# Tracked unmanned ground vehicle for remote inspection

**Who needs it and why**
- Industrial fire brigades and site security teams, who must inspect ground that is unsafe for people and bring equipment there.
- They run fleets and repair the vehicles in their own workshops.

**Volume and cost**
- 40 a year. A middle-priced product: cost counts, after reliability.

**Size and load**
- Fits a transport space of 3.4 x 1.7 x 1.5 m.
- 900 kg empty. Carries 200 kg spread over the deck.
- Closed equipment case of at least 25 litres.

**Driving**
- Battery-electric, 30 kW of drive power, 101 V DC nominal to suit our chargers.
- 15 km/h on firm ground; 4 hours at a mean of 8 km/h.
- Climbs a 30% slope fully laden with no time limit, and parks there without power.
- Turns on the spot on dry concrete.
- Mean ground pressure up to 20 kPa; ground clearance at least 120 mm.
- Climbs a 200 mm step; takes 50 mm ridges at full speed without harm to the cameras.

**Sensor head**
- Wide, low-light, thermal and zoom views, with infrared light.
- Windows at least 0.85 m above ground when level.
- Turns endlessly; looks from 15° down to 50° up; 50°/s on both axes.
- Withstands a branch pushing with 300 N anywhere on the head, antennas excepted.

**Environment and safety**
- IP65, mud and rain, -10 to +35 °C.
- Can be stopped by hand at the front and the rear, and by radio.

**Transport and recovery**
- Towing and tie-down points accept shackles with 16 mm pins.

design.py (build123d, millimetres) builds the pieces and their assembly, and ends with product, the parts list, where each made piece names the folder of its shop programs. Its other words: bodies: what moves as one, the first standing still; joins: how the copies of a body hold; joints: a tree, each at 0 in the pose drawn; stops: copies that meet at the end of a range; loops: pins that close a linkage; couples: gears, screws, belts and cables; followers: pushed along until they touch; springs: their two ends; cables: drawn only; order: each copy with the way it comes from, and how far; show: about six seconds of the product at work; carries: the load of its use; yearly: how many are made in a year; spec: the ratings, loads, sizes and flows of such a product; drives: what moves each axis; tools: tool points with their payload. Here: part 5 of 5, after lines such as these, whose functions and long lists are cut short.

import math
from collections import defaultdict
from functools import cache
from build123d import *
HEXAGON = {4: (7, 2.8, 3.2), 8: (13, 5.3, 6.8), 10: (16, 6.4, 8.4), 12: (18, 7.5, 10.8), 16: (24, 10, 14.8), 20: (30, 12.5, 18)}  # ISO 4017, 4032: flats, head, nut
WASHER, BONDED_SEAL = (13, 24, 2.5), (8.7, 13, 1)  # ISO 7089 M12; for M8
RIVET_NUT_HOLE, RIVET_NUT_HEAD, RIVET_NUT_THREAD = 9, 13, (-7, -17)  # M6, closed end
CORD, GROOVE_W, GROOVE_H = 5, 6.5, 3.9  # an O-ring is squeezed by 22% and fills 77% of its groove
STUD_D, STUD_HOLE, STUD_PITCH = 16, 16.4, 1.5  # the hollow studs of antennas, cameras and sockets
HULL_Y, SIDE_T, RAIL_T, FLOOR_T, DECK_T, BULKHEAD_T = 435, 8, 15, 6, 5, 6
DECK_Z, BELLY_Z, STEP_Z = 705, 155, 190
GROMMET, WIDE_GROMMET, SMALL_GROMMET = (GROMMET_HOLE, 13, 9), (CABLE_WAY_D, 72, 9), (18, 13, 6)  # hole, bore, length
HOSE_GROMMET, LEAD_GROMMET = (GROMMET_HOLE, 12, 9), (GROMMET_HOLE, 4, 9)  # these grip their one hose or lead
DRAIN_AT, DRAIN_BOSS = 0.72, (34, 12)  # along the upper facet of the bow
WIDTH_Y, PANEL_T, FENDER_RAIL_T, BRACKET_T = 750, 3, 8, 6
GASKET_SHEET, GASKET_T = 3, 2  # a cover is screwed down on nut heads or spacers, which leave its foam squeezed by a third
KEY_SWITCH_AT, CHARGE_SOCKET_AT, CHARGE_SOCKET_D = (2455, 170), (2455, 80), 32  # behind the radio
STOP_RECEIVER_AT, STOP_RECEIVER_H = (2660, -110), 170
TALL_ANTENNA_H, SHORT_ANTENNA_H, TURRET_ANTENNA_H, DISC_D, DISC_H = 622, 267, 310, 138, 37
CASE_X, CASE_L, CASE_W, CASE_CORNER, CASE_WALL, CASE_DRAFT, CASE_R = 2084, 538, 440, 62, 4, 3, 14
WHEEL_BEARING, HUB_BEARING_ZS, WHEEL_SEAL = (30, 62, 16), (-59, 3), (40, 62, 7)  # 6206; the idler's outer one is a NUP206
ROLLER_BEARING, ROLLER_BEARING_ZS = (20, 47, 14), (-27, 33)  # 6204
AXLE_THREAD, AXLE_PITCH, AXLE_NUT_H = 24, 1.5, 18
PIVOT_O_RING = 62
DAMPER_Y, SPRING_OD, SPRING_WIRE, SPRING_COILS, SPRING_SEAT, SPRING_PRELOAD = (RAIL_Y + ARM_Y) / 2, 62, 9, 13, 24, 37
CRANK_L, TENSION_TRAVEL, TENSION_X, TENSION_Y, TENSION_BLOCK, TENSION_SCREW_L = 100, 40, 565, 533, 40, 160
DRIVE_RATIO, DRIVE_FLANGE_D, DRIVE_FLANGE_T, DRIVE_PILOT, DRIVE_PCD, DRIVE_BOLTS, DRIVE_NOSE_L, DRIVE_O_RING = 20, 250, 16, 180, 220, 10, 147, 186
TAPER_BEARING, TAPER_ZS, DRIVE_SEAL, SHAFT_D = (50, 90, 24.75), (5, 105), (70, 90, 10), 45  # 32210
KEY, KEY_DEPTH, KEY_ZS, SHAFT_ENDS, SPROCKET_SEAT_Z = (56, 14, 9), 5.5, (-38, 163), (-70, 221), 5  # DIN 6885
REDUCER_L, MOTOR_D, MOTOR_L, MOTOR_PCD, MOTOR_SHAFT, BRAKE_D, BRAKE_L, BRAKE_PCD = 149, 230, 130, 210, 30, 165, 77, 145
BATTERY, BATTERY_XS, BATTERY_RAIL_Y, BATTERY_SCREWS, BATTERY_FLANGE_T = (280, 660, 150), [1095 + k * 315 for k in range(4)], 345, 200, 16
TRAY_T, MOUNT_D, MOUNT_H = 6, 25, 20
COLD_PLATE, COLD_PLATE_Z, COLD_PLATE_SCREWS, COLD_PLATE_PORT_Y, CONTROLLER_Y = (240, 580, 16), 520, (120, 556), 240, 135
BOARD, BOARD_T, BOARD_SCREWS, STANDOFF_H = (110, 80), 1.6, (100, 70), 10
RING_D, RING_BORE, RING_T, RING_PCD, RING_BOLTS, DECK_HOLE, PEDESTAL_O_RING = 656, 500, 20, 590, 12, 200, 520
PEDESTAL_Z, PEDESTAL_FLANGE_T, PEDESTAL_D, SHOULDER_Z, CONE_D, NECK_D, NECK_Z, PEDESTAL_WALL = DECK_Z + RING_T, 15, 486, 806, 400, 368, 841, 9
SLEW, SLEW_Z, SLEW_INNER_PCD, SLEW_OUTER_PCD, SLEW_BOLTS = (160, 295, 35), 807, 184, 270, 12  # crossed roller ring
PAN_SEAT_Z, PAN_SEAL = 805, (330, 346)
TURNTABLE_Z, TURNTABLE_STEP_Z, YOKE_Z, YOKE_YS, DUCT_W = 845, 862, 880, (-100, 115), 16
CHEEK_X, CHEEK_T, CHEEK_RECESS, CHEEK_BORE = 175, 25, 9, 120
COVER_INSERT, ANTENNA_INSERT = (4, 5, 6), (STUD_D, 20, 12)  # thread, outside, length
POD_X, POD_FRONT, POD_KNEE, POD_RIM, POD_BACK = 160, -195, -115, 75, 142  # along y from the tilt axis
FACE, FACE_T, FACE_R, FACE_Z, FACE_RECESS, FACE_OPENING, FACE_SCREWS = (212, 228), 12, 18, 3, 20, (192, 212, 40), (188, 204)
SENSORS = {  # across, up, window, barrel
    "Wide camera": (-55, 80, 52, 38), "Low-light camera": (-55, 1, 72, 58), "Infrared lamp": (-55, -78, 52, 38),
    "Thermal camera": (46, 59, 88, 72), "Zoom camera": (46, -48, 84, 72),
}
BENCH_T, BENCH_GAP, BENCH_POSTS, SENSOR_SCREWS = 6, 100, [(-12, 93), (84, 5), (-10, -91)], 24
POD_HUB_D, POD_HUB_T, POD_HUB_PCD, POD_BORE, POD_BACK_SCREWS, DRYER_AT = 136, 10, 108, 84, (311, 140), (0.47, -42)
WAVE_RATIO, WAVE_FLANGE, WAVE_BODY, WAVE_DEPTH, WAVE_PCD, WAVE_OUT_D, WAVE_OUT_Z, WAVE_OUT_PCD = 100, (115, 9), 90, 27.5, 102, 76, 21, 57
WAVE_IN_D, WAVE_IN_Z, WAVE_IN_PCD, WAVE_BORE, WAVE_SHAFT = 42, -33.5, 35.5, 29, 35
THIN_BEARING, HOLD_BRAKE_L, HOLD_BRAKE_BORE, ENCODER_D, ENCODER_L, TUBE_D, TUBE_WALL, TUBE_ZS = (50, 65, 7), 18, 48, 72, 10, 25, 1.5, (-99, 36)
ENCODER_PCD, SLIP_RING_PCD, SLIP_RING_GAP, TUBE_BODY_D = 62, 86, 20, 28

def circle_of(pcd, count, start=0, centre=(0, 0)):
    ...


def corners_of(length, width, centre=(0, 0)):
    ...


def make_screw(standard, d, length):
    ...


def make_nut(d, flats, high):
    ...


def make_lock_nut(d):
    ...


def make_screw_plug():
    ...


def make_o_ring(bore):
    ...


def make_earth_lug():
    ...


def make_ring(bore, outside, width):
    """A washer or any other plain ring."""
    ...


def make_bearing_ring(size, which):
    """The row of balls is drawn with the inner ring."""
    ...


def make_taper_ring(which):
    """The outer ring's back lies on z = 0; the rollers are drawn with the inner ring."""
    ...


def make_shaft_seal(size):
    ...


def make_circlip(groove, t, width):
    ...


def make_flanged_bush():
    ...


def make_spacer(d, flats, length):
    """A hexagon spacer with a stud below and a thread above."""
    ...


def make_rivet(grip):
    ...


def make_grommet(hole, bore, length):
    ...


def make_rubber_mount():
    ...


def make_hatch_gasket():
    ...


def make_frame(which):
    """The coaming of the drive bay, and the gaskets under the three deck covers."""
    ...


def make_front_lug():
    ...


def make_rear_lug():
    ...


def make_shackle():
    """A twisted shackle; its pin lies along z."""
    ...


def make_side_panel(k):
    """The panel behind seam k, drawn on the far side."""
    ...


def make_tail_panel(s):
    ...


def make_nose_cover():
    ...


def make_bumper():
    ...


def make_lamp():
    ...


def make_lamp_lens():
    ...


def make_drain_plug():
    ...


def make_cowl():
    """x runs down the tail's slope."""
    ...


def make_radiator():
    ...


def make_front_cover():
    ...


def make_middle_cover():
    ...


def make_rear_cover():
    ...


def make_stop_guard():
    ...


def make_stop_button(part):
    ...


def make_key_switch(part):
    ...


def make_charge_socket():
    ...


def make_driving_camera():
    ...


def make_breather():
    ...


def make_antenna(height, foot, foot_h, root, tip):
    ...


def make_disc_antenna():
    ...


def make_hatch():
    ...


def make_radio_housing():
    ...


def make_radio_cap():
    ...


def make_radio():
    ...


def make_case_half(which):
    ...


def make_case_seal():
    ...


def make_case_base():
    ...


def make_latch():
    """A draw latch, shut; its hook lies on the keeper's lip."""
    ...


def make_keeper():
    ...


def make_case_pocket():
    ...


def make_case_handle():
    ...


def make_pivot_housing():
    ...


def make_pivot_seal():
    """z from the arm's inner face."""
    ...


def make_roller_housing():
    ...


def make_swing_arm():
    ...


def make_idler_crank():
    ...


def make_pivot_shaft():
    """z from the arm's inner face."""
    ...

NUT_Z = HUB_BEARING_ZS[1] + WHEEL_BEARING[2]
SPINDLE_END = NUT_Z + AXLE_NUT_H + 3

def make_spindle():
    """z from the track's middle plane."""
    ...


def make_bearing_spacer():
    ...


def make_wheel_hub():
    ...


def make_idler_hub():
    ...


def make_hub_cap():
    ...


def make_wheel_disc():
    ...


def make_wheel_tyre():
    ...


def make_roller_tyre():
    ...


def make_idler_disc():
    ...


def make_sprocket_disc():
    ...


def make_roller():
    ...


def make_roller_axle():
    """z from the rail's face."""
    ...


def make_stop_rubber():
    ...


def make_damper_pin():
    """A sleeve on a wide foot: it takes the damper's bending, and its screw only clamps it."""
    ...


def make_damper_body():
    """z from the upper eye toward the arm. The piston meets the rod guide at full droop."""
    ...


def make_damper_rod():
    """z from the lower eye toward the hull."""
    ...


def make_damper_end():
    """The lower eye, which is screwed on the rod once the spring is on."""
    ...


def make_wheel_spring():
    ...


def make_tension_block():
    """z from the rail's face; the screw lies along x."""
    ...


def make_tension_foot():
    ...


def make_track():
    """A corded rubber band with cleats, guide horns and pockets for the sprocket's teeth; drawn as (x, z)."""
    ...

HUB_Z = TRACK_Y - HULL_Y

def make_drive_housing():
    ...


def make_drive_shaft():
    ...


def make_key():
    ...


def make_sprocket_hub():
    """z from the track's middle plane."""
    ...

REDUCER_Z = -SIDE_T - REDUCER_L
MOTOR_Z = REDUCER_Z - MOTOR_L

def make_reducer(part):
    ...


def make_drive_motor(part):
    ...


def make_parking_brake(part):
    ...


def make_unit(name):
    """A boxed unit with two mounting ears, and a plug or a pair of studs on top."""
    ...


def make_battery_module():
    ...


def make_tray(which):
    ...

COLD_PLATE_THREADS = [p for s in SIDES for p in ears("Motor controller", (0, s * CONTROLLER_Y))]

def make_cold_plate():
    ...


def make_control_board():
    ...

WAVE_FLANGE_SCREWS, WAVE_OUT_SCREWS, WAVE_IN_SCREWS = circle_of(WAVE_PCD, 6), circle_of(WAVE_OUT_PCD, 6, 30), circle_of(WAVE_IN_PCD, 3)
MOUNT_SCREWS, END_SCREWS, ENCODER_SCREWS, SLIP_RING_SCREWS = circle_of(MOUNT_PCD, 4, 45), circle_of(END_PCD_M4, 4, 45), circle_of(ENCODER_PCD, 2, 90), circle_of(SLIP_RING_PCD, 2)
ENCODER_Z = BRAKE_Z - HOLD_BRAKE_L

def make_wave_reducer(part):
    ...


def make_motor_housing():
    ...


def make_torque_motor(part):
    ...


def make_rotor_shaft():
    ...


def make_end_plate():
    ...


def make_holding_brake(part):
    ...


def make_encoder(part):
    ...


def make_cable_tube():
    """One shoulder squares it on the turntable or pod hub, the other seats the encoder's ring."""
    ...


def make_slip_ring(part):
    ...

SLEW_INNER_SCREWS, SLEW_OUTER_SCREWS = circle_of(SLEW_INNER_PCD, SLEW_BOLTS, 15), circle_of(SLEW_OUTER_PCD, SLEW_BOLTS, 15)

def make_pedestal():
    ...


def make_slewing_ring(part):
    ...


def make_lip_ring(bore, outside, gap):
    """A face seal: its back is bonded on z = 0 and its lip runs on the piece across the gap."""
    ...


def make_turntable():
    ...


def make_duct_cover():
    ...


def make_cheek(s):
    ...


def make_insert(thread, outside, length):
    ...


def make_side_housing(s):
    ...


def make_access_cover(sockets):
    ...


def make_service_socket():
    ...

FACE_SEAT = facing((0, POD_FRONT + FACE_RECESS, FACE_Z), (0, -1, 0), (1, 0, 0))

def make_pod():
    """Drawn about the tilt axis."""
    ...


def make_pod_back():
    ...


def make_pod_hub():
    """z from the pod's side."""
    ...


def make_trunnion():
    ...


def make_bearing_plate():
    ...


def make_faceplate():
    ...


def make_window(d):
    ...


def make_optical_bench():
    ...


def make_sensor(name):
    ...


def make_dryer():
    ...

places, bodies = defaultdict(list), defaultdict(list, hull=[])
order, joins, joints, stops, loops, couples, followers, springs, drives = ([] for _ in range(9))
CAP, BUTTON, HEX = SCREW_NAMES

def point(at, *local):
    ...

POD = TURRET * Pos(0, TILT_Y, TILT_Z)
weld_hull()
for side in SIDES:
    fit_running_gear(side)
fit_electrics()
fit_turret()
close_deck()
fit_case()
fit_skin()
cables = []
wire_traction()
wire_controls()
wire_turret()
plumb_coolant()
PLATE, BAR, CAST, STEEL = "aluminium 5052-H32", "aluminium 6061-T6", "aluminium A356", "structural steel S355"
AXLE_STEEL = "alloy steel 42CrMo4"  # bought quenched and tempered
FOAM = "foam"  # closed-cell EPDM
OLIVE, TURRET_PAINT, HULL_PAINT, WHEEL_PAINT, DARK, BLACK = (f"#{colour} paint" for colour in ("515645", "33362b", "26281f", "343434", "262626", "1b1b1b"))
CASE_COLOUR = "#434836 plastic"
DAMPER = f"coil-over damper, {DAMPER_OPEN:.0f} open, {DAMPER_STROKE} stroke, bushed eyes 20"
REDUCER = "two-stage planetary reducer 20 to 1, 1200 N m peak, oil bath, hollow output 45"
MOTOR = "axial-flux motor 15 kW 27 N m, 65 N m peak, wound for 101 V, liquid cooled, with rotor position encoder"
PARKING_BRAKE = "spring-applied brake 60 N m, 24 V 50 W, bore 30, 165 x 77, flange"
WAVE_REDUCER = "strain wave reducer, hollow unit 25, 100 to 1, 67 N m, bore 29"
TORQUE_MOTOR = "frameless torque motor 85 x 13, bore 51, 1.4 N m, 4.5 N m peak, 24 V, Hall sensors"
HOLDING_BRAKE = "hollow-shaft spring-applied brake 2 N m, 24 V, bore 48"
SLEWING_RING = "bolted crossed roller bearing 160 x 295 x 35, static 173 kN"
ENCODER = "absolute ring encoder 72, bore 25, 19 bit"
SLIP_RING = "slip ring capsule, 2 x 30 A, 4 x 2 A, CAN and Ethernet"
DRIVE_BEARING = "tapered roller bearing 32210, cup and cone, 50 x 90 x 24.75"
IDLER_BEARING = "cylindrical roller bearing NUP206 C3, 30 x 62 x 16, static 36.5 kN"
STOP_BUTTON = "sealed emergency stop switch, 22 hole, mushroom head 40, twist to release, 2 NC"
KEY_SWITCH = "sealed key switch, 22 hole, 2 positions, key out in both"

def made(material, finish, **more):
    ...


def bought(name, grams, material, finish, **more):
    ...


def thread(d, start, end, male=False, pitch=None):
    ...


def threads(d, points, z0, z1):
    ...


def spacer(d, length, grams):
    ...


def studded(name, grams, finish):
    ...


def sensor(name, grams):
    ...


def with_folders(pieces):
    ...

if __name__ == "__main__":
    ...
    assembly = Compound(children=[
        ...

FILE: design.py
        *[at * make_o_ring(PEDESTAL_O_RING) for at in places["Pedestal O-ring"]],  # Pedestal O-ring
        *[at * make_stop_rubber() for at in places["Stop rubber"]],  # Stop rubber
        *[at * make_pivot_housing() for at in places["Pivot housing"]],  # Pivot housing
        *[at * make_pivot_seal() for at in places["Pivot seal"]],  # Pivot seal
        *[at * make_flanged_bush() for at in places["Pivot bush"]],  # Pivot bush
        *[at * make_swing_arm() for at in places["Swing arm"]],  # Swing arm
        *[at * make_idler_crank() for at in places["Idler crank"]],  # Idler crank
        *[at * make_pivot_shaft() for at in places["Pivot shaft"]],  # Pivot shaft
        *[at * make_spindle() for at in places["Spindle"]],  # Spindle
        *[at * make_circlip(37.5, 1.75, 4.4) for at in places["Pivot circlip"]],  # Pivot circlip
        *[at * make_damper_body() for at in places["Damper body"]],  # Damper body
        *[at * make_damper_rod() for at in places["Damper rod"]],  # Damper rod
        *[at * make_damper_end() for at in places["Damper end"]],  # Damper end
        *[at * make_wheel_spring() for at in places["Wheel spring"]],  # Wheel spring
        *[at * make_damper_pin() for at in places["Damper pin"]],  # Damper pin
        *[at * make_ring(*WASHER) for at in places["Washer M12"]],  # Washer M12
        *[at * make_ring(6.4, RIVET_NUT_HEAD, GASKET_T) for at in places["Gasket spacer"]],  # Gasket spacer
        *[at * make_wheel_hub() for at in places["Wheel hub"]],  # Wheel hub
        *[at * make_idler_hub() for at in places["Idler hub"]],  # Idler hub
        *[at * make_bearing_ring(WHEEL_BEARING, "inner") for at in places["Wheel bearing inner ring"]],  # Wheel bearing inner ring

        *[at * make_bearing_ring(WHEEL_BEARING, "outer") for at in places["Wheel bearing outer ring"]],  # Wheel bearing outer ring
        *[at * make_bearing_ring(WHEEL_BEARING, "inner") for at in places["Idler bearing inner ring"]],  # Idler bearing inner ring
        *[at * make_bearing_ring(WHEEL_BEARING, "outer") for at in places["Idler bearing outer ring"]],  # Idler bearing outer ring
        *[at * make_shaft_seal(WHEEL_SEAL) for at in places["Wheel seal"]],  # Wheel seal
        *[at * make_bearing_spacer() for at in places["Bearing spacer"]],  # Bearing spacer
        *[at * make_nut(AXLE_THREAD, 36, AXLE_NUT_H) for at in places["Axle nut"]],  # Axle nut
        *[at * make_ring(25, 56, 4) for at in places["Axle washer"]],  # Axle washer
        *[at * make_wheel_disc() for at in places["Wheel disc"]],  # Wheel disc
        *[at * make_wheel_tyre() for at in places["Wheel tyre"]],  # Wheel tyre
        *[at * make_hub_cap() for at in places["Hub cap"]],  # Hub cap
        *[at * make_tension_foot() for at in places["Tension foot"]],  # Tension foot
        *[at * make_tension_block() for at in places["Tension block"]],  # Tension block
        *[at * make_nut(20, HEXAGON[20][0], HEXAGON[20][2]) for at in places["Tension nut"]],  # Tension nut
        *[at * make_screw(HEX, 20, TENSION_SCREW_L) for at in places["Tension screw"]],  # Tension screw
        *[at * make_idler_disc() for at in places["Idler disc"]],  # Idler disc
        *[at * make_roller_housing() for at in places["Roller housing"]],  # Roller housing
        *[at * make_bearing_ring(ROLLER_BEARING, "inner") for at in places["Roller bearing inner ring"]],  # Roller bearing inner ring
        *[at * make_bearing_ring(ROLLER_BEARING, "outer") for at in places["Roller bearing outer ring"]],  # Roller bearing outer ring
        *[at * make_roller_axle() for at in places["Roller axle"]],  # Roller axle
        *[at * make_roller() for at in places["Roller"]],  # Roller
        *[at * make_roller_tyre() for at in places["Roller tyre"]],  # Roller tyre
        *[at * make_circlip(19, 1.2, 2.6) for at in places["Roller circlip"]],  # Roller circlip
        *[at * make_reducer("housing") for at in places["Reducer housing"]],  # Reducer housing
        *[at * make_reducer("output") for at in places["Reducer output"]],  # Reducer output
        *[at * make_reducer("input") for at in places["Reducer input"]],  # Reducer input
        *[at * make_drive_motor("case") for at in places["Drive motor case"]],  # Drive motor case
        *[at * make_drive_motor("rotor") for at in places["Drive motor rotor"]],  # Drive motor rotor
        *[at * make_parking_brake("body") for at in places["Parking brake body"]],  # Parking brake body
        *[at * make_parking_brake("disc") for at in places["Parking brake disc"]],  # Parking brake disc
        *[at * make_drive_housing() for at in places["Drive housing"]],  # Drive housing
        *[at * make_taper_ring("inner") for at in places["Drive bearing inner ring"]],  # Drive bearing inner ring
        *[at * make_taper_ring("outer") for at in places["Drive bearing outer ring"]],  # Drive bearing outer ring
        *[at * make_shaft_seal(DRIVE_SEAL) for at in places["Drive seal"]],  # Drive seal
        *[at * make_drive_shaft() for at in places["Drive shaft"]],  # Drive shaft
        *[at * make_key() for at in places["Drive key"]],  # Drive key
        *[at * make_sprocket_hub() for at in places["Sprocket hub"]],  # Sprocket hub
        *[at * make_sprocket_disc() for at in places["Sprocket disc"]],  # Sprocket disc
        *[at * make_track() for at in places["Track"]],  # Track
        *[at * make_battery_module() for at in places["Battery module"]],  # Battery module
        *[at * make_ring(*BONDED_SEAL) for at in places["Bonded seal"]],  # Bonded seal
        *[at * make_screw_plug() for at in places["Screw plug"]],  # Screw plug
        *[at * make_earth_lug() for at in places["Earth lug"]],  # Earth lug
        *[at * make_rubber_mount() for at in places["Rubber mount"]],  # Rubber mount
        *[at * make_grommet(*GROMMET) for at in places["Grommet"]],  # Grommet
        *[at * make_grommet(*HOSE_GROMMET) for at in places["Hose grommet"]],  # Hose grommet
        *[at * make_grommet(*LEAD_GROMMET) for at in places["Lead grommet"]],  # Lead grommet
        *[at * make_grommet(*WIDE_GROMMET) for at in places["Wide grommet"]],  # Wide grommet
        *[at * make_grommet(*SMALL_GROMMET) for at in places["Small grommet"]],  # Small grommet
        *[at * make_tray("front") for at in places["Front tray"]],  # Front tray
        *[at * make_tray("power") for at in places["Power tray"]],  # Power tray
        *[at * make_unit("Converter") for at in places["Converter"]],  # Converter
        *[at * make_unit("Backup battery") for at in places["Backup battery"]],  # Backup battery
        *[at * make_unit("Video computer") for at in places["Video computer"]],  # Video computer
        *[at * make_unit("Network switch") for at in places["Network switch"]],  # Network switch
        *[at * make_unit("Servo drive") for at in places["Servo drive"]],  # Servo drive
        *[at * make_unit("Inertial unit") for at in places["Inertial unit"]],  # Inertial unit
        *[at * make_unit("Fuse box") for at in places["Fuse box"]],  # Fuse box
        *[at * make_unit("Auxiliary fuses") for at in places["Auxiliary fuses"]],  # Auxiliary fuses
        *[at * make_unit("Video encoder") for at in places["Video encoder"]],  # Video encoder
        *[at * make_unit("Main fuse") for at in places["Main fuse"]],  # Main fuse
        *[at * make_unit("Contactor") for at in places["Contactor"]],  # Contactor
        *[at * make_unit("Precharge resistor") for at in places["Precharge resistor"]],  # Precharge resistor
        *[at * make_unit("Safety relay") for at in places["Safety relay"]],  # Safety relay
        *[at * make_unit("Battery manager") for at in places["Battery manager"]],  # Battery manager
        *[at * make_unit("Insulation monitor") for at in places["Insulation monitor"]],  # Insulation monitor
        *[at * make_unit("Coolant pump") for at in places["Coolant pump"]],  # Coolant pump
        *[at * make_unit("Coolant tank") for at in places["Coolant tank"]],  # Coolant tank
        *[at * make_unit("Service disconnect") for at in places["Service disconnect"]],  # Service disconnect
        *[at * make_unit("Motor controller") for at in places["Motor controller"]],  # Motor controller
        *[at * make_cold_plate() for at in places["Cold plate"]],  # Cold plate
        *[at * make_spacer(3, 5.5, STANDOFF_H) for at in places["Board spacer"]],  # Board spacer
        *[at * make_control_board() for at in places["Control board"]],  # Control board
        *[at * make_turntable() for at in places["Turntable"]],  # Turntable
        *[at * make_cheek(-1) for at in places["Cable cheek"]],  # Cable cheek
        *[at * make_cheek(1) for at in places["Drive cheek"]],  # Drive cheek
        *[at * make_lip_ring(CHEEK_BORE + 2, POD_HUB_D - 1, CHEEK_X - POD_X - POD_HUB_T) for at in places["Tilt seal"]],  # Tilt seal
        *[at * make_pod() for at in places["Pod"]],  # Pod
        *[at * make_pod_hub() for at in places["Pod hub"]],  # Pod hub
        *[at * make_dryer() for at in places["Dryer cartridge"]],  # Dryer cartridge
        *[at * make_pedestal() for at in places["Pedestal"]],  # Pedestal
        *[at * make_wave_reducer("housing") for at in places["Wave reducer housing"]],  # Wave reducer housing
        *[at * make_wave_reducer("output") for at in places["Wave reducer output"]],  # Wave reducer output
        *[at * make_wave_reducer("input") for at in places["Wave reducer input"]],  # Wave reducer input
        *[at * make_rotor_shaft() for at in places["Rotor shaft"]],  # Rotor shaft
        *[at * make_motor_housing() for at in places["Motor housing"]],  # Motor housing
        *[at * make_torque_motor("stator") for at in places["Torque motor stator"]],  # Torque motor stator
        *[at * make_torque_motor("rotor") for at in places["Torque motor rotor"]],  # Torque motor rotor
        *[at * make_bearing_ring(THIN_BEARING, "inner") for at in places["Thin bearing inner ring"]],  # Thin bearing inner ring
        *[at * make_bearing_ring(THIN_BEARING, "outer") for at in places["Thin bearing outer ring"]],  # Thin bearing outer ring
        *[at * make_end_plate() for at in places["Motor end plate"]],  # Motor end plate
        *[at * make_holding_brake("body") for at in places["Holding brake body"]],  # Holding brake body
        *[at * make_holding_brake("disc") for at in places["Holding brake disc"]],  # Holding brake disc
        *[at * make_slewing_ring("outer") for at in places["Slewing ring outer"]],  # Slewing ring outer
        *[at * make_slewing_ring("inner") for at in places["Slewing ring inner"]],  # Slewing ring inner
        *[at * make_lip_ring(*PAN_SEAL, TURNTABLE_Z - NECK_Z) for at in places["Pan seal"]],  # Pan seal
        *[at * make_cable_tube() for at in places["Cable tube"]],  # Cable tube
        *[at * make_encoder("reader") for at in places["Encoder reader"]],  # Encoder reader
        *[at * make_encoder("ring") for at in places["Encoder ring"]],  # Encoder ring
        *[at * make_spacer(4, 7, SLIP_RING_GAP) for at in places["Slip ring spacer"]],  # Slip ring spacer
        *[at * make_slip_ring("stator") for at in places["Slip ring stator"]],  # Slip ring stator
        *[at * make_slip_ring("rotor") for at in places["Slip ring rotor"]],  # Slip ring rotor
        *[at * make_duct_cover() for at in places["Duct cover"]],  # Duct cover
        *[at * make_trunnion() for at in places["Trunnion"]],  # Trunnion
        *[at * make_bearing_plate() for at in places["Bearing plate"]],  # Bearing plate
        *[at * make_faceplate() for at in places["Faceplate"]],  # Faceplate
        *[at * make_window(SENSORS["Wide camera"][2]) for at in places["Wide camera window"]],  # Wide camera window
        *[at * make_window(SENSORS["Low-light camera"][2]) for at in places["Low-light camera window"]],  # Low-light camera window
        *[at * make_window(SENSORS["Infrared lamp"][2]) for at in places["Infrared lamp window"]],  # Infrared lamp window
        *[at * make_window(SENSORS["Thermal camera"][2]) for at in places["Thermal camera window"]],  # Thermal camera window
        *[at * make_window(SENSORS["Zoom camera"][2]) for at in places["Zoom camera window"]],  # Zoom camera window
        *[at * make_spacer(4, 8, BENCH_GAP) for at in places["Bench post"]],  # Bench post
        *[at * make_optical_bench() for at in places["Optical bench"]],  # Optical bench
        *[at * make_sensor("Wide camera") for at in places["Wide camera"]],  # Wide camera
        *[at * make_sensor("Low-light camera") for at in places["Low-light camera"]],  # Low-light camera
        *[at * make_sensor("Infrared lamp") for at in places["Infrared lamp"]],  # Infrared lamp
        *[at * make_sensor("Thermal camera") for at in places["Thermal camera"]],  # Thermal camera
        *[at * make_sensor("Zoom camera") for at in places["Zoom camera"]],  # Zoom camera
        *[at * make_pod_back() for at in places["Pod back"]],  # Pod back
        *[at * make_side_housing(-1) for at in places["Cable side housing"]],  # Cable side housing
        *[at * make_side_housing(1) for at in places["Drive side housing"]],  # Drive side housing
        *[at * make_access_cover(False) for at in places["Access cover"]],  # Access cover
        *[at * make_access_cover(True) for at in places["Socket cover"]],  # Socket cover
        *[at * make_service_socket() for at in places["Service socket"]],  # Service socket
        *[at * make_insert(*COVER_INSERT) for at in places["Cover insert"]],  # Cover insert
        *[at * make_insert(*ANTENNA_INSERT) for at in places["Antenna insert"]],  # Antenna insert
        *[at * make_nut(STUD_D, 19, 4) for at in places["Socket nut"]],  # Socket nut
        *[at * make_nut(STUD_D, 24, 8) for at in places["Stud nut"]],  # Stud nut
        *[at * make_antenna(TURRET_ANTENNA_H, 58, 62, 28, 18) for at in places["Turret antenna"]],  # Turret antenna
        *[at * make_antenna(TALL_ANTENNA_H, 68, 16, 43, 28) for at in places["Tall antenna"]],  # Tall antenna
        *[at * make_antenna(SHORT_ANTENNA_H, 44, 10, 36, 23) for at in places["Short antenna"]],  # Short antenna
        *[at * make_antenna(STOP_RECEIVER_H, 58, 62, 28, 18) for at in places["Stop receiver"]],  # Stop receiver
        *[at * make_disc_antenna() for at in places["Disc antenna"]],  # Disc antenna
        *[at * make_front_cover() for at in places["Front cover"]],  # Front cover
        *[at * make_middle_cover() for at in places["Middle cover"]],  # Middle cover
        *[at * make_rear_cover() for at in places["Rear cover"]],  # Rear cover
        *[at * make_frame("front") for at in places["Front gasket"]],  # Front gasket
        *[at * make_frame("middle") for at in places["Middle gasket"]],  # Middle gasket
        *[at * make_frame("rear") for at in places["Rear gasket"]],  # Rear gasket
        *[at * make_hatch_gasket() for at in places["Hatch gasket"]],  # Hatch gasket
        *[at * make_hatch() for at in places["Hatch"]],  # Hatch
        *[at * make_stop_guard() for at in places["Stop guard"]],  # Stop guard
        *[at * make_stop_button("body") for at in places["Stop button body"]],  # Stop button body
        *[at * make_stop_button("head") for at in places["Stop button head"]],  # Stop button head
        *[at * make_key_switch("head") for at in places["Key switch head"]],  # Key switch head
        *[at * make_key_switch("lock") for at in places["Key switch lock"]],  # Key switch lock
        *[at * make_key_switch("contacts") for at in places["Key switch contacts"]],  # Key switch contacts
        *[at * make_charge_socket() for at in places["Charge socket"]],  # Charge socket
        *[at * make_nut(CHARGE_SOCKET_D, 38, 6) for at in places["Charge socket nut"]],  # Charge socket nut
        *[at * make_nut(22, 27, 6) for at in places["Switch nut"]],  # Switch nut
        *[at * make_driving_camera() for at in places["Driving camera"]],  # Driving camera
        *[at * make_breather() for at in places["Breather"]],  # Breather
        *[at * make_case_base() for at in places["Case base"]],  # Case base
        *[at * make_radio_housing() for at in places["Radio housing"]],  # Radio housing
        *[at * make_radio() for at in places["Radio"]],  # Radio
        *[at * make_radio_cap() for at in places["Radio cap"]],  # Radio cap
        *[at * make_case_half("tub") for at in places["Case tub"]],  # Case tub
        *[at * make_case_half("lid") for at in places["Case lid"]],  # Case lid
        *[at * make_ring(6.4, 18, 1.6) for at in places["Case washer"]],  # Case washer
        *[at * make_case_seal() for at in places["Case seal"]],  # Case seal
        *[at * make_case_pocket() for at in places["Case pocket"]],  # Case pocket
        *[at * make_keeper() for at in places["Latch keeper"]],  # Latch keeper
        *[at * make_latch() for at in places["Latch"]],  # Latch
        *[at * make_case_handle() for at in places["Case handle"]],  # Case handle
        *[at * make_rivet(CASE_WALL + 2) for at in places["Rivet"]],  # Rivet
        *[at * make_front_lug() for at in places["Front lug"]],  # Front lug
        *[at * make_rear_lug() for at in places["Rear lug"]],  # Rear lug
        *[at * make_lock_nut(16) for at in places["Lock nut M16"]],  # Lock nut M16
        *[at * make_lock_nut(8) for at in places["Lock nut M8"]],  # Lock nut M8
        *[at * make_lock_nut(4) for at in places["Lock nut M4"]],  # Lock nut M4
        *[at * make_bumper() for at in places["Bumper"]],  # Bumper
        *[at * make_lamp() for at in places["Lamp body"]],  # Lamp body
        *[at * make_lamp_lens() for at in places["Lamp lens"]],  # Lamp lens
        *[at * make_drain_plug() for at in places["Drain plug"]],  # Drain plug
        *[at * make_nose_cover() for at in places["Nose cover"]],  # Nose cover
        *[at * make_side_panel(0) for at in places["Front side panel"]],  # Front side panel
        *[at * make_side_panel(1) for at in places["Middle side panel"]],  # Middle side panel
        *[at * make_side_panel(2) for at in places["Rear side panel"]],  # Rear side panel
        *[at * make_tail_panel(-1) for at in places["Left tail panel"]],  # Left tail panel
        *[at * make_tail_panel(1) for at in places["Right tail panel"]],  # Right tail panel
        *[at * make_shackle() for at in places["Shackle"]],  # Shackle
        *[at * make_radiator() for at in places["Radiator"]],  # Radiator
        *[at * make_cowl() for at in places["Radiator cowl"]],  # Radiator cowl
        *[at * make_screw(BUTTON, 4, 8) for at in places["Button screw M4x8"]],  # Button screw M4x8
        *[at * make_screw(BUTTON, 4, 10) for at in places["Button screw M4x10"]],  # Button screw M4x10
        *[at * make_screw(BUTTON, 4, 12) for at in places["Button screw M4x12"]],  # Button screw M4x12
        *[at * make_screw(BUTTON, 4, 16) for at in places["Button screw M4x16"]],  # Button screw M4x16
        *[at * make_screw(BUTTON, 5, 8) for at in places["Button screw M5x8"]],  # Button screw M5x8
        *[at * make_screw(BUTTON, 5, 10) for at in places["Button screw M5x10"]],  # Button screw M5x10
        *[at * make_screw(BUTTON, 6, 10) for at in places["Button screw M6x10"]],  # Button screw M6x10
        *[at * make_screw(BUTTON, 6, 20) for at in places["Button screw M6x20"]],  # Button screw M6x20
        *[at * make_screw(BUTTON, 6, 25) for at in places["Button screw M6x25"]],  # Button screw M6x25
        *[at * make_screw(BUTTON, 8, 20) for at in places["Button screw M8x20"]],  # Button screw M8x20
        *[at * make_screw(BUTTON, 8, 35) for at in places["Button screw M8x35"]],  # Button screw M8x35
        *[at * make_screw(BUTTON, 10, 30) for at in places["Button screw M10x30"]],  # Button screw M10x30
        *[at * make_screw(CAP, 3, 6) for at in places["Cap screw M3x6"]],  # Cap screw M3x6
        *[at * make_screw(CAP, 3, 10) for at in places["Cap screw M3x10"]],  # Cap screw M3x10
        *[at * make_screw(CAP, 3, 16) for at in places["Cap screw M3x16"]],  # Cap screw M3x16
        *[at * make_screw(CAP, 4, 10) for at in places["Cap screw M4x10"]],  # Cap screw M4x10
        *[at * make_screw(CAP, 4, 12) for at in places["Cap screw M4x12"]],  # Cap screw M4x12
        *[at * make_screw(CAP, 4, 16) for at in places["Cap screw M4x16"]],  # Cap screw M4x16
        *[at * make_screw(CAP, 4, 20) for at in places["Cap screw M4x20"]],  # Cap screw M4x20
        *[at * make_screw(CAP, 4, 25) for at in places["Cap screw M4x25"]],  # Cap screw M4x25
        *[at * make_screw(CAP, 4, 35) for at in places["Cap screw M4x35"]],  # Cap screw M4x35
        *[at * make_screw(CAP, 5, 8) for at in places["Cap screw M5x8"]],  # Cap screw M5x8
        *[at * make_screw(CAP, 5, 10) for at in places["Cap screw M5x10"]],  # Cap screw M5x10
        *[at * make_screw(CAP, 5, 14) for at in places["Cap screw M5x14"]],  # Cap screw M5x14
        *[at * make_screw(CAP, 5, 16) for at in places["Cap screw M5x16"]],  # Cap screw M5x16
        *[at * make_screw(CAP, 5, 20) for at in places["Cap screw M5x20"]],  # Cap screw M5x20
        *[at * make_screw(CAP, 6, 8) for at in places["Cap screw M6x8"]],  # Cap screw M6x8
        *[at * make_screw(CAP, 6, 10) for at in places["Cap screw M6x10"]],  # Cap screw M6x10
        *[at * make_screw(CAP, 6, 12) for at in places["Cap screw M6x12"]],  # Cap screw M6x12
        *[at * make_screw(CAP, 6, 14) for at in places["Cap screw M6x14"]],  # Cap screw M6x14
        *[at * make_screw(CAP, 6, 22) for at in places["Cap screw M6x22"]],  # Cap screw M6x22
        *[at * make_screw(CAP, 6, 25) for at in places["Cap screw M6x25"]],  # Cap screw M6x25
        *[at * make_screw(CAP, 6, 30) for at in places["Cap screw M6x30"]],  # Cap screw M6x30
        *[at * make_screw(CAP, 8, 35) for at in places["Cap screw M8x35"]],  # Cap screw M8x35
        *[at * make_screw(CAP, 8, 90) for at in places["Cap screw M8x90"]],  # Cap screw M8x90
        *[at * make_screw(CAP, 10, 25) for at in places["Cap screw M10x25"]],  # Cap screw M10x25
        *[at * make_screw(CAP, 10, 40) for at in places["Cap screw M10x40"]],  # Cap screw M10x40
        *[at * make_screw(CAP, 12, 35) for at in places["Cap screw M12x35"]],  # Cap screw M12x35
        *[at * make_screw(CAP, 12, 65) for at in places["Cap screw M12x65"]],  # Cap screw M12x65
        *[at * make_screw(HEX, 8, 25) for at in places["Hexagon bolt M8x25"]],  # Hexagon bolt M8x25
        *[at * make_screw(HEX, 10, 45) for at in places["Hexagon bolt M10x45"]],  # Hexagon bolt M10x45
        *[at * make_screw(HEX, 10, 50) for at in places["Hexagon bolt M10x50"]],  # Hexagon bolt M10x50
        *[at * make_screw(HEX, 12, 40) for at in places["Hexagon bolt M12x40"]],  # Hexagon bolt M12x40
        *[at * make_screw(HEX, 16, 45) for at in places["Hexagon bolt M16x45"]],  # Hexagon bolt M16x45
        *[at * make_screw(HEX, 16, 65) for at in places["Hexagon bolt M16x65"]],  # Hexagon bolt M16x65
    ])

product = {
    "name": "Tracked unmanned ground vehicle",
    "yearly": 40,
    "pieces": with_folders({
        "Floor plate": made(PLATE, HULL_PAINT),
        "Bow plate": made(PLATE, OLIVE),
        "Drain boss": made(BAR, OLIVE, threads=[thread(STUD_D, (0, 0, 0), (0, 0, DRAIN_BOSS[1]), pitch=STUD_PITCH)]),
        "Stern plate": made(PLATE, HULL_PAINT),
        "Battery rail": made(BAR, HULL_PAINT),
        "Hull side": made(PLATE, HULL_PAINT),
        "Front bulkhead": made(PLATE, OLIVE),
        "Middle bulkhead": made(PLATE, OLIVE),
        "Rear bulkhead": made(PLATE, OLIVE),
        "Tray bar": made(BAR, HULL_PAINT),
        "Deck beam": made(BAR, HULL_PAINT),
        "Brow": made(PLATE, DARK),
        "Suspension rail": made(PLATE, HULL_PAINT),
        "Tie-down": made(PLATE, HULL_PAINT),
        "Fender bracket": made(PLATE, HULL_PAINT),
        "Fender rail": made(PLATE, HULL_PAINT),
        "Deck": made(PLATE, OLIVE),
        "Tail plate": made(PLATE, OLIVE),
        "Lifting eye": made(PLATE, HULL_PAINT),
        "Turret ring": made(PLATE, DARK),
        "Hatch ring": made(PLATE, DARK),
        "Coaming": made(PLATE, DARK),
        "Stop post": made(BAR, HULL_PAINT),
        "Rivet nut": bought("blind rivet nut M6, spacer head 13 x 2, closed end, sealed, sheet 3-5.5", 7, "stainless steel", "steel", threads=threads(6, [(0, 0)], *RIVET_NUT_THREAD)),
        "Housing O-ring": {"bought": f"ORING {PIVOT_O_RING}x{CORD}"},
        "Drive O-ring": {"bought": f"ORING {DRIVE_O_RING}x{CORD}"},
        "Pedestal O-ring": {"bought": f"ORING {PEDESTAL_O_RING}x{CORD}"},
        "Stop rubber": made("rubber NR", "black rubber"),
        "Pivot housing": made(BAR, HULL_PAINT),
        "Pivot seal": bought("V-ring face seal 60 x 67 x 7, nbr", 5, "rubber", "black rubber"),
        "Pivot bush": bought("flanged composite bush 40 x 44 x 26, flange 53", 60, "bronze", "bronze"),
        "Swing arm": made(STEEL, HULL_PAINT),
        "Idler crank": made(AXLE_STEEL, HULL_PAINT),
        "Pivot shaft": made(AXLE_STEEL, "steel"),
        "Spindle": made(AXLE_STEEL, "steel", threads=[thread(AXLE_THREAD, (0, 0, NUT_Z), (0, 0, SPINDLE_END), True, AXLE_PITCH)]),
        "Pivot circlip": bought("shaft circlip DIN 471 40 x 1.75", 6, "spring steel", "blackened steel", flexible=True),
        "Damper body": bought(DAMPER, 750, "steel", DARK),
        "Damper rod": bought(DAMPER, 250, "steel", "chrome", threads=[thread(12, (0, 0, SPRING_SEAT), (0, 0, SPRING_SEAT - 11), True)]),
        "Damper end": bought("damper eye 20 with spring seat 62, M12", 200, "steel", DARK, threads=[thread(12, (0, 0, SPRING_SEAT), (0, 0, SPRING_SEAT - 12))]),
        "Wheel spring": made("spring steel", DARK),
        "Damper pin": made("alloy steel 42CrMo4", "zinc steel"),
        "Washer M12": {"bought": "ISO7089 M12"},
        "Gasket spacer": bought("spacer ring 6.4 x 13 x 2", 1.6, "stainless steel", "steel"),
        "Wheel hub": made(BAR, DARK),
        "Idler hub": made(BAR, DARK),
        "Wheel bearing inner ring": bought("ball bearing 6206-2RS C3, 30 x 62 x 16", 110, "bearing steel", "steel"),
        "Wheel bearing outer ring": bought("ball bearing 6206-2RS C3, 30 x 62 x 16", 90, "bearing steel", "steel"),
        "Idler bearing inner ring": bought(IDLER_BEARING, 130, "bearing steel", "steel"),
        "Idler bearing outer ring": bought(IDLER_BEARING, 90, "bearing steel", "steel"),
        "Wheel seal": bought("rotary shaft seal 40 x 62 x 7, type A, nbr", 24, "rubber", "black rubber"),
        "Bearing spacer": made(STEEL, "steel"),
        "Axle nut": bought("prevailing-torque lock nut M24 x 1.5", 95, "steel", "zinc steel", threads=[thread(AXLE_THREAD, (0, 0, 0), (0, 0, AXLE_NUT_H), pitch=AXLE_PITCH)]),
        "Axle washer": bought("washer 25 x 56 x 4, hardened", 60, "steel", "zinc steel"),
        "Wheel disc": made(CAST, WHEEL_PAINT),
        "Wheel tyre": made("rubber NR", "#383838 rubber"),
        "Hub cap": made(BAR, WHEEL_PAINT),
        "Tension foot": made(STEEL, HULL_PAINT),
        "Tension block": made(STEEL, HULL_PAINT),
        "Tension nut": {"bought": "ISO4032 M20"},
        "Tension screw": {"bought": f"ISO4017 M20x{TENSION_SCREW_L}"},
        "Idler disc": made(CAST, WHEEL_PAINT),
        "Roller housing": made(BAR, HULL_PAINT),
        "Roller bearing inner ring": bought("ball bearing 6204-2RS, 20 x 47 x 14", 55, "bearing steel", "steel"),
        "Roller bearing outer ring": bought("ball bearing 6204-2RS, 20 x 47 x 14", 51, "bearing steel", "steel"),
        "Roller axle": made("stainless steel 304", "steel"),
        "Roller": made(BAR, WHEEL_PAINT),
        "Roller tyre": made("rubber NR", "#383838 rubber"),
        "Roller circlip": bought("shaft circlip DIN 471 20 x 1.2", 1.3, "spring steel", "blackened steel", flexible=True),
        "Reducer housing": bought(REDUCER, 12500, "ductile iron", "grey steel", threads=threads(12, circle_of(DRIVE_PCD, DRIVE_BOLTS), -SIDE_T, -SIDE_T - 20)),
        "Reducer output": bought(REDUCER, 6000, "alloy steel", "steel"),
        "Reducer input": bought(REDUCER, 600, "alloy steel", "steel"),
        "Drive motor case": bought(MOTOR, 7500, "aluminium", "aluminium", threads=threads(8, circle_of(MOTOR_PCD, 4, 18), REDUCER_Z, REDUCER_Z - 16) + threads(8, circle_of(BRAKE_PCD, 3), MOTOR_Z, MOTOR_Z + 16)),
        "Drive motor rotor": bought(MOTOR, 3500, "steel", "steel"),
        "Parking brake body": bought(PARKING_BRAKE, 6800, "steel", "zinc steel"),
        "Parking brake disc": bought(PARKING_BRAKE, 580, "steel", "blackened steel"),
        "Drive housing": made(CAST, HULL_PAINT),
        "Drive bearing inner ring": bought(DRIVE_BEARING, 400, "bearing steel", "steel"),
        "Drive bearing outer ring": bought(DRIVE_BEARING, 200, "bearing steel", "steel"),
        "Drive seal": bought("rotary shaft seal 70 x 90 x 10, type A, nbr", 50, "rubber", "black rubber"),
        "Drive shaft": made("alloy steel 42CrMo4", "steel", threads=[thread(AXLE_THREAD, (0, 0, HUB_Z + SPROCKET_SEAT_Z + 2), (0, 0, SHAFT_ENDS[1]), True, AXLE_PITCH)]),
        "Drive key": bought("parallel key DIN 6885 A 14 x 9 x 56, 42CrMo4", 52, "alloy steel", "steel"),
        "Sprocket hub": made("alloy steel 42CrMo4", DARK),
        "Sprocket disc": made("ductile iron", WHEEL_PAINT),
        "Track": bought("endless rubber track belt, steel cord, 250 x 60 x 92, with guide horns", 45000, "rubber", "#403f3c rubber"),
        "Battery module": bought("lithium-ion battery module 7S 25.2 V 200 Ah with protection and thermistors", 37500, "aluminium", "#2f4a6b paint", threads=threads(8, corners_of(BATTERY_SCREWS, 2 * BATTERY_RAIL_Y), 0, BATTERY_FLANGE_T)),
        "Bonded seal": bought("bonded sealing washer 8.7 x 13 x 1, stainless with nbr lip", 0.5, "stainless steel", "steel"),
        "Screw plug": bought("screw plug DIN908 M8x1, hexagon socket 4", 5, "stainless steel", "steel", threads=[thread(8, (0, 0, -1), (0, 0, -8), True, 1)]),
        "Earth lug": bought("crimp ring terminal M6, 6 mm2", 2, "copper", "nickel"),
        "Rubber mount": bought("rubber buffer mount 25 x 20 M6, stud 6 mm and tapped hole", 25, "rubber", "black rubber", threads=[thread(6, (0, 0, 0), (0, 0, -6), True), thread(6, (0, 0, MOUNT_H), (0, 0, MOUNT_H - 8))]),
        "Grommet": bought("open grommet for a 24 hole, bore 13", 5, "rubber", "black rubber"),
        "Hose grommet": bought("sealing grommet for a 24 hole and a 12 hose, epdm", 5, "rubber", "black rubber"),
        "Lead grommet": bought("sealing grommet for a 24 hole and a 4 lead, epdm", 6, "rubber", "black rubber"),
        "Wide grommet": bought("open grommet for an 80 hole, bore 72", 16, "rubber", "black rubber"),
        "Small grommet": bought("open grommet for an 18 hole, bore 13", 2, "rubber", "black rubber"),
        "Front tray": made(PLATE, "aluminium"),
        "Power tray": made(PLATE, "aluminium"),
        "Converter": bought("isolated DC/DC converter 72-120 V to 24 V 40 A", 1300, "aluminium", "aluminium"),
        "Backup battery": bought("LiFePO4 battery 24 V 6 Ah with protection and thermistor", 1500, "ABS", "black plastic"),
        "Video computer": bought("rugged video computer 24 V 60 W", 1400, "aluminium", DARK),
        "Network switch": bought("8-port Ethernet switch 24 V 6 W, with power over Ethernet", 350, "aluminium", DARK),
        "Servo drive": bought("three-phase servo drive 24 V 15 A, 30 A peak, CAN, brake output, safe torque off", 140, "aluminium", "#2f4a6b paint"),
        "Inertial unit": bought("inertial measuring unit 24 V 1 W, CAN", 70, "aluminium", "#c8641e paint"),
        "Fuse box": bought("fuse box 24 V with main relay 40 A and eight blade fuses", 220, "PA6-GF30", "black plastic"),
        "Auxiliary fuses": bought("fuses 20 A and 63 A 150 V DC in their covered holder", 140, "PA6-GF30", "grey plastic"),
        "Video encoder": bought("four-channel video encoder 24 V 8 W with camera power, Ethernet and 2.4 GHz radio", 110, "aluminium", DARK),
        "Main fuse": bought("fuse 400 A 150 V DC in its covered holder", 450, "PA6-GF30", "grey plastic"),
        "Contactor": bought("sealed DC contactor 500 A, coil 24 V 2 W", 430, "PA6-GF30", "black plastic"),
        "Precharge resistor": bought("precharge module, relay and resistor 47 ohm 100 W", 120, "aluminium", "brass"),
        "Safety relay": bought("two-channel safety relay 24 V 6 A", 220, "PA6", "yellow plastic"),
        "Battery manager": bought("battery manager for 28 cells, CAN", 600, "aluminium", "aluminium"),
        "Insulation monitor": bought("insulation monitor 120 V DC", 150, "PC", "grey plastic"),
        "Coolant pump": bought("brushless coolant pump 24 V 60 W", 900, "PA6-GF30", "black plastic"),
        "Coolant tank": bought("diaphragm expansion tank 1.5 l with fill and relief valve, filled", 1800, "PP", "white plastic"),
        "Service disconnect": bought("manual service disconnect switch 500 A 150 V DC", 800, "PA6-GF30", "orange plastic"),
        "Motor controller": bought("field-oriented motor controller 118 V 600 A 22 kW, CAN, brake output", 3500, "aluminium", DARK),
        "Cold plate": bought("tubed cold plate 580 x 240 x 16, 2 kW", 5500, "aluminium", "aluminium", threads=threads(6, COLD_PLATE_THREADS, COLD_PLATE[2], COLD_PLATE[2] - 12)),
        "Board spacer": spacer(3, STANDOFF_H, 1.5),
        "Control board": made("FR4", "green plastic"),
        "Turntable": made(BAR, TURRET_PAINT),
        "Cable cheek": made(BAR, OLIVE),
        "Drive cheek": made(BAR, OLIVE),
        "Tilt seal": bought("face lip seal 122 x 135 x 5.5, nbr", 8, "rubber", "black rubber"),
        "Pod": made(CAST, OLIVE),
        "Pod hub": made(BAR, DARK),
        "Dryer cartridge": bought("desiccator and purge plug M12, cap 46", 40, "aluminium", "black paint", threads=[thread(12, (0, 0, 0), (0, 0, -18), True)]),
        "Pedestal": made(CAST, TURRET_PAINT),
        "Wave reducer housing": bought(WAVE_REDUCER, 1428, "alloy steel", "grey steel"),
        "Wave reducer output": bought(WAVE_REDUCER, 420, "bearing steel", "steel", threads=threads(4, WAVE_OUT_SCREWS, WAVE_OUT_Z, WAVE_OUT_Z - 6)),
        "Wave reducer input": bought(WAVE_REDUCER, 200, "alloy steel", "steel", threads=threads(3, WAVE_IN_SCREWS, WAVE_IN_Z, WAVE_IN_Z + 4.5)),
        "Rotor shaft": made("steel C45", "steel"),
        "Motor housing": made(BAR, "aluminium"),
        "Torque motor stator": bought(TORQUE_MOTOR, 335, "laminated silicon steel", "copper"),
        "Torque motor rotor": bought(TORQUE_MOTOR, 120, "steel", "steel"),
        "Thin bearing inner ring": bought("ball bearing 61810-2RS, 50 x 65 x 7", 29, "bearing steel", "steel"),
        "Thin bearing outer ring": bought("ball bearing 61810-2RS, 50 x 65 x 7", 23, "bearing steel", "steel"),
        "Motor end plate": made(BAR, "aluminium"),

        "Holding brake body": bought(HOLDING_BRAKE, 650, "steel", "zinc steel", threads=threads(3, ENCODER_SCREWS, ENCODER_Z, ENCODER_Z + 7) + threads(4, SLIP_RING_SCREWS, ENCODER_Z, ENCODER_Z + 7)),
        "Holding brake disc": bought(HOLDING_BRAKE, 70, "steel", "blackened steel"),
        "Slewing ring outer": bought(SLEWING_RING, 6546, "bearing steel", "steel"),
        "Slewing ring inner": bought(SLEWING_RING, 4854, "bearing steel", "steel", threads=threads(10, SLEW_INNER_SCREWS, SLEW[2], 0)),
        "Pan seal": bought("face lip seal 330 x 346 x 4.5, nbr", 20, "rubber", "black rubber"),
        "Cable tube": made(BAR, "aluminium"),
        "Encoder reader": bought(ENCODER, 45, "aluminium", "black plastic"),
        "Encoder ring": bought(ENCODER, 35, "aluminium", "aluminium"),
        "Slip ring spacer": spacer(4, SLIP_RING_GAP, 6),
        "Slip ring stator": bought(SLIP_RING, 180, "aluminium", "black plastic"),
        "Slip ring rotor": bought(SLIP_RING, 70, "brass", "brass"),
        "Duct cover": made(PLATE, TURRET_PAINT),
        "Trunnion": made(BAR, "aluminium"),
        "Bearing plate": made(BAR, "aluminium"),
        "Faceplate": made(BAR, OLIVE),
        "Wide camera window": bought("coated glass window 52 x 4", 21, "glass", "#1d3438 plastic"),
        "Low-light camera window": bought("coated glass window 72 x 4", 41, "glass", "#0a0c0c plastic"),
        "Infrared lamp window": bought("infrared filter glass 52 x 4", 21, "glass", "#100c0c plastic"),
        "Thermal camera window": bought("germanium window 88 x 4", 130, "glass", "#3c1230 plastic"),
        "Zoom camera window": bought("coated glass window 84 x 4", 55, "glass", "#12302a plastic"),
        "Bench post": spacer(4, BENCH_GAP, 40),
        "Optical bench": made(PLATE, "black paint"),
        "Wide camera": sensor("wide-angle camera module 24 V 3 W", 180),
        "Low-light camera": sensor("low-light camera module 24 V 4 W", 420),
        "Infrared lamp": sensor("infrared illuminator module 24 V 8 W", 200),
        "Thermal camera": sensor("thermal camera module 640 x 512, 75 mm lens, 24 V 4 W", 750),
        "Zoom camera": sensor("30x zoom camera module 24 V 5 W", 600),
        "Pod back": made("PA12", OLIVE),
        "Cable side housing": made("PA12", OLIVE),
        "Drive side housing": made("PA12", OLIVE),
        "Access cover": made(PLATE, OLIVE),
        "Socket cover": made(PLATE, OLIVE),
        "Service socket": studded("capped circular connector M16, 8 poles", 45, OLIVE),
        "Cover insert": {"bought": "INSERT M4x6"},
        "Antenna insert": bought("threaded insert M16 x 1.5, knurled 20 x 12, for bonding", 12, "brass", "brass", threads=[thread(STUD_D, (0, 0, 0), (0, 0, -ANTENNA_INSERT[2]), pitch=STUD_PITCH)]),
        "Socket nut": bought("panel nut M16 x 1.5", 4, "brass", "nickel", threads=[thread(STUD_D, (0, 0, 0), (0, 0, 4), pitch=STUD_PITCH)]),
        "Stud nut": {"bought": "ISO4035 M16x1.5"},
        "Turret antenna": studded("rod antenna 2.4 GHz, 310 long, M16 stud, sealing foot", 300, BLACK),
        "Tall antenna": studded("rod antenna 400 MHz, 622 long, M16 stud, sealing foot", 650, BLACK),
        "Short antenna": studded("rod antenna 1.4 GHz, 267 long, M16 stud, sealing foot", 250, BLACK),
        "Stop receiver": studded("radio stop receiver 24 V 2 W with antenna, two safe contacts that open when the signal is lost, M16 stud, sealing foot", 350, BLACK),
        "Disc antenna": studded("satellite positioning antenna 138 with receiver 24 V 2 W, CAN, M16 stud, sealing foot", 380, TURRET_PAINT),
        "Front cover": made(PLATE, TURRET_PAINT),
        "Middle cover": made(PLATE, OLIVE),
        "Rear cover": made(PLATE, DARK),
        "Front gasket": made(FOAM, "black rubber"),
        "Middle gasket": made(FOAM, "black rubber"),
        "Rear gasket": made(FOAM, "black rubber"),
        "Hatch gasket": made(FOAM, "black rubber"),
        "Hatch": made(BAR, WHEEL_PAINT),
        "Stop guard": made(BAR, TURRET_PAINT),
        "Stop button body": bought(STOP_BUTTON, 42, "PA6", "black plastic", threads=[thread(22, (0, 0, -0.5), (0, 0, -14), True, 1.5)]),
        "Stop button head": bought(STOP_BUTTON, 14, "PA6", "red plastic"),
        "Key switch head": bought(KEY_SWITCH, 12, "PA6", "black plastic", threads=[thread(22, (0, 0, -2), (0, 0, -16), True, 1.5)]),
        "Key switch lock": bought(KEY_SWITCH, 18, "zinc", "chrome"),
        "Key switch contacts": bought("clip-on contact block for a 22 mm switch, 1 NO, 10 A", 20, "PA6", "grey plastic"),
        "Charge socket": bought("capped touch-safe charging socket 2 x 60 A 150 V DC with pilot contact, M32, sealed", 140, "aluminium", BLACK, threads=[thread(CHARGE_SOCKET_D, (0, 0, 0), (0, 0, -30), True, 1.5)]),
        "Charge socket nut": bought("panel nut M32 x 1.5", 20, "brass", "nickel", threads=[thread(CHARGE_SOCKET_D, (0, 0, 0), (0, 0, 6), pitch=1.5)]),
        "Switch nut": bought("panel nut M22 x 1.5", 4, "PA6", "grey plastic", threads=[thread(22, (0, 0, 0), (0, 0, 6), pitch=1.5)]),
        "Driving camera": studded("sealed driving camera 24 V 3 W, M16 stud, sealing foot", 220, TURRET_PAINT),
        "Breather": bought("pressure-equalising breather M12 x 1.5, sealing foot", 25, "stainless steel", BLACK, threads=[thread(12, (0, 0, 0), (0, 0, -10), True, 1.5)]),
        "Case base": made(PLATE, BLACK),
        "Radio housing": made(BAR, BLACK),
        "Radio": bought("dual-band mesh radio module 24 V 20 W", 300, "aluminium", "aluminium"),
        "Radio cap": made(BAR, OLIVE),
        "Case tub": made("ABS", CASE_COLOUR),
        "Case lid": made("ABS", CASE_COLOUR),
        "Case washer": bought("sealing washer 6.4 x 18 x 1.6, stainless with epdm face", 2.8, "stainless steel", "steel"),
        "Case seal": made(FOAM, "black rubber"),
        "Case pocket": made("PA12", OLIVE),
        "Latch keeper": bought("catch plate for draw latch", 20, "steel", BLACK),
        "Latch": bought("over-centre draw latch clip 108 x 42, 750 N", 110, "steel", BLACK),
        "Case handle": bought("case pull handle 82 x 30", 40, "PA6", "black plastic"),
        "Rivet": {"bought": f"RIVET 4x{CASE_WALL + 2}"},
        "Front lug": made(STEEL, DARK),
        "Rear lug": made(STEEL, DARK),
        "Lock nut M16": {"bought": "ISO7040 M16"},
        "Lock nut M8": {"bought": "ISO7040 M8"},
        "Lock nut M4": {"bought": "ISO10511 M4"},
        "Bumper": made("mild steel S235", WHEEL_PAINT),
        "Lamp body": bought("sealed LED lamp 24 V 18 W, 148 x 32", 220, "aluminium", DARK),
        "Lamp lens": bought("sealed LED lamp 24 V 18 W, 148 x 32", 8, "PC", "#c8c8c0 plastic"),
        "Drain plug": bought("guarded drain plug M16 x 1.5, head 64", 300, "stainless steel", DARK, threads=[thread(STUD_D, (0, 0, 0), (0, 0, -FLOOR_T - DRAIN_BOSS[1]), True, STUD_PITCH)]),
        "Nose cover": made(PLATE, OLIVE),
        "Front side panel": made(PLATE, OLIVE),
        "Middle side panel": made(PLATE, OLIVE),
        "Rear side panel": made(PLATE, OLIVE),
        "Left tail panel": made(PLATE, OLIVE),
        "Right tail panel": made(PLATE, OLIVE),
        "Shackle": bought("forged twisted shackle 16, 2 t", 420, "steel", DARK),
        "Radiator": bought("radiator 260 x 104 with two fans 24 V 12 W", 1100, "aluminium", BLACK),
        "Radiator cowl": made("PA12", HULL_PAINT),
        "Button screw M4x8": {"bought": "ISO7380 M4x8"},
        "Button screw M4x10": {"bought": "ISO7380 M4x10"},
        "Button screw M4x12": {"bought": "ISO7380 M4x12"},
        "Button screw M4x16": {"bought": "ISO7380 M4x16"},
        "Button screw M5x8": {"bought": "ISO7380 M5x8"},
        "Button screw M5x10": {"bought": "ISO7380 M5x10"},
        "Button screw M6x10": {"bought": "ISO7380 M6x10"},
        "Button screw M6x20": {"bought": "ISO7380 M6x20"},
        "Button screw M6x25": {"bought": "ISO7380 M6x25"},
        "Button screw M8x20": {"bought": "ISO7380 M8x20"},
        "Button screw M8x35": {"bought": "ISO7380 M8x35"},
        "Button screw M10x30": {"bought": "ISO7380 M10x30"},
        "Cap screw M3x6": {"bought": "ISO4762 M3x6"},
        "Cap screw M3x10": {"bought": "ISO4762 M3x10"},
        "Cap screw M3x16": {"bought": "ISO4762 M3x16"},
        "Cap screw M4x10": {"bought": "ISO4762 M4x10"},
        "Cap screw M4x12": {"bought": "ISO4762 M4x12"},
        "Cap screw M4x16": {"bought": "ISO4762 M4x16"},
        "Cap screw M4x20": {"bought": "ISO4762 M4x20"},
        "Cap screw M4x25": {"bought": "ISO4762 M4x25"},
        "Cap screw M4x35": {"bought": "ISO4762 M4x35"},
        "Cap screw M5x8": {"bought": "ISO4762 M5x8"},
        "Cap screw M5x10": {"bought": "ISO4762 M5x10"},
        "Cap screw M5x14": {"bought": "ISO4762 M5x14"},
        "Cap screw M5x16": {"bought": "ISO4762 M5x16"},
        "Cap screw M5x20": {"bought": "ISO4762 M5x20"},
        "Cap screw M6x8": {"bought": "ISO4762 M6x8"},
        "Cap screw M6x10": {"bought": "ISO4762 M6x10"},
        "Cap screw M6x12": {"bought": "ISO4762 M6x12"},
        "Cap screw M6x14": {"bought": "ISO4762 M6x14"},
        "Cap screw M6x22": {"bought": "ISO4762 M6x22"},
        "Cap screw M6x25": {"bought": "ISO4762 M6x25"},
        "Cap screw M6x30": {"bought": "ISO4762 M6x30"},
        "Cap screw M8x35": {"bought": "ISO4762 M8x35"},
        "Cap screw M8x90": {"bought": "ISO4762 M8x90"},
        "Cap screw M10x25": {"bought": "ISO4762 M10x25"},
        "Cap screw M10x40": {"bought": "ISO4762 M10x40"},
        "Cap screw M12x35": {"bought": "ISO4762 M12x35"},
        "Cap screw M12x65": {"bought": "ISO4762 M12x65"},
        "Hexagon bolt M8x25": {"bought": "ISO4017 M8x25"},
        "Hexagon bolt M10x45": {"bought": "ISO4017 M10x45"},
        "Hexagon bolt M10x50": {"bought": "ISO4017 M10x50"},
        "Hexagon bolt M12x40": {"bought": "ISO4017 M12x40"},
        "Hexagon bolt M16x45": {"bought": "ISO4017 M16x45"},
        "Hexagon bolt M16x65": {"bought": "ISO4017 M16x65"},
    }),
    "bodies": dict(bodies), "joins": joins, "joints": joints, "stops": stops, "loops": loops, "couples": couples, "followers": followers, "springs": springs,
    "drives": drives, "cables": cables, "order": order,
    "tools": [{"on": "Faceplate-1", "at": point(POD * FACE_SEAT, 0, 0, FACE_T), "payload_kg": 2}, {"on": "Deck-1", "at": [CASE_X, 0, DECK_Z], "payload_kg": 200}],
    "carries": [{"on": ["Deck-1"], "newtons": 2000}],
    "show": [
        {"move": {"left sprocket": 720, "right sprocket": 720, "pan": -60}, "seconds": 2, "steady": True},
        {"move": {"left sprocket": 360, "right sprocket": 1080, "pan": 120, "tilt": 55}, "seconds": 2},
        {"move": {"pan": 0, "tilt": -18}, "seconds": 1.2},
        {"move": {"tilt": 0}, "seconds": 0.8},
    ],
    "spec": {"size": [3015, 2 * WIDTH_Y, 1355], "grams": 900000, "volts": 101, "watts": 30000, "ip": 65, "run_hours": 4},
}
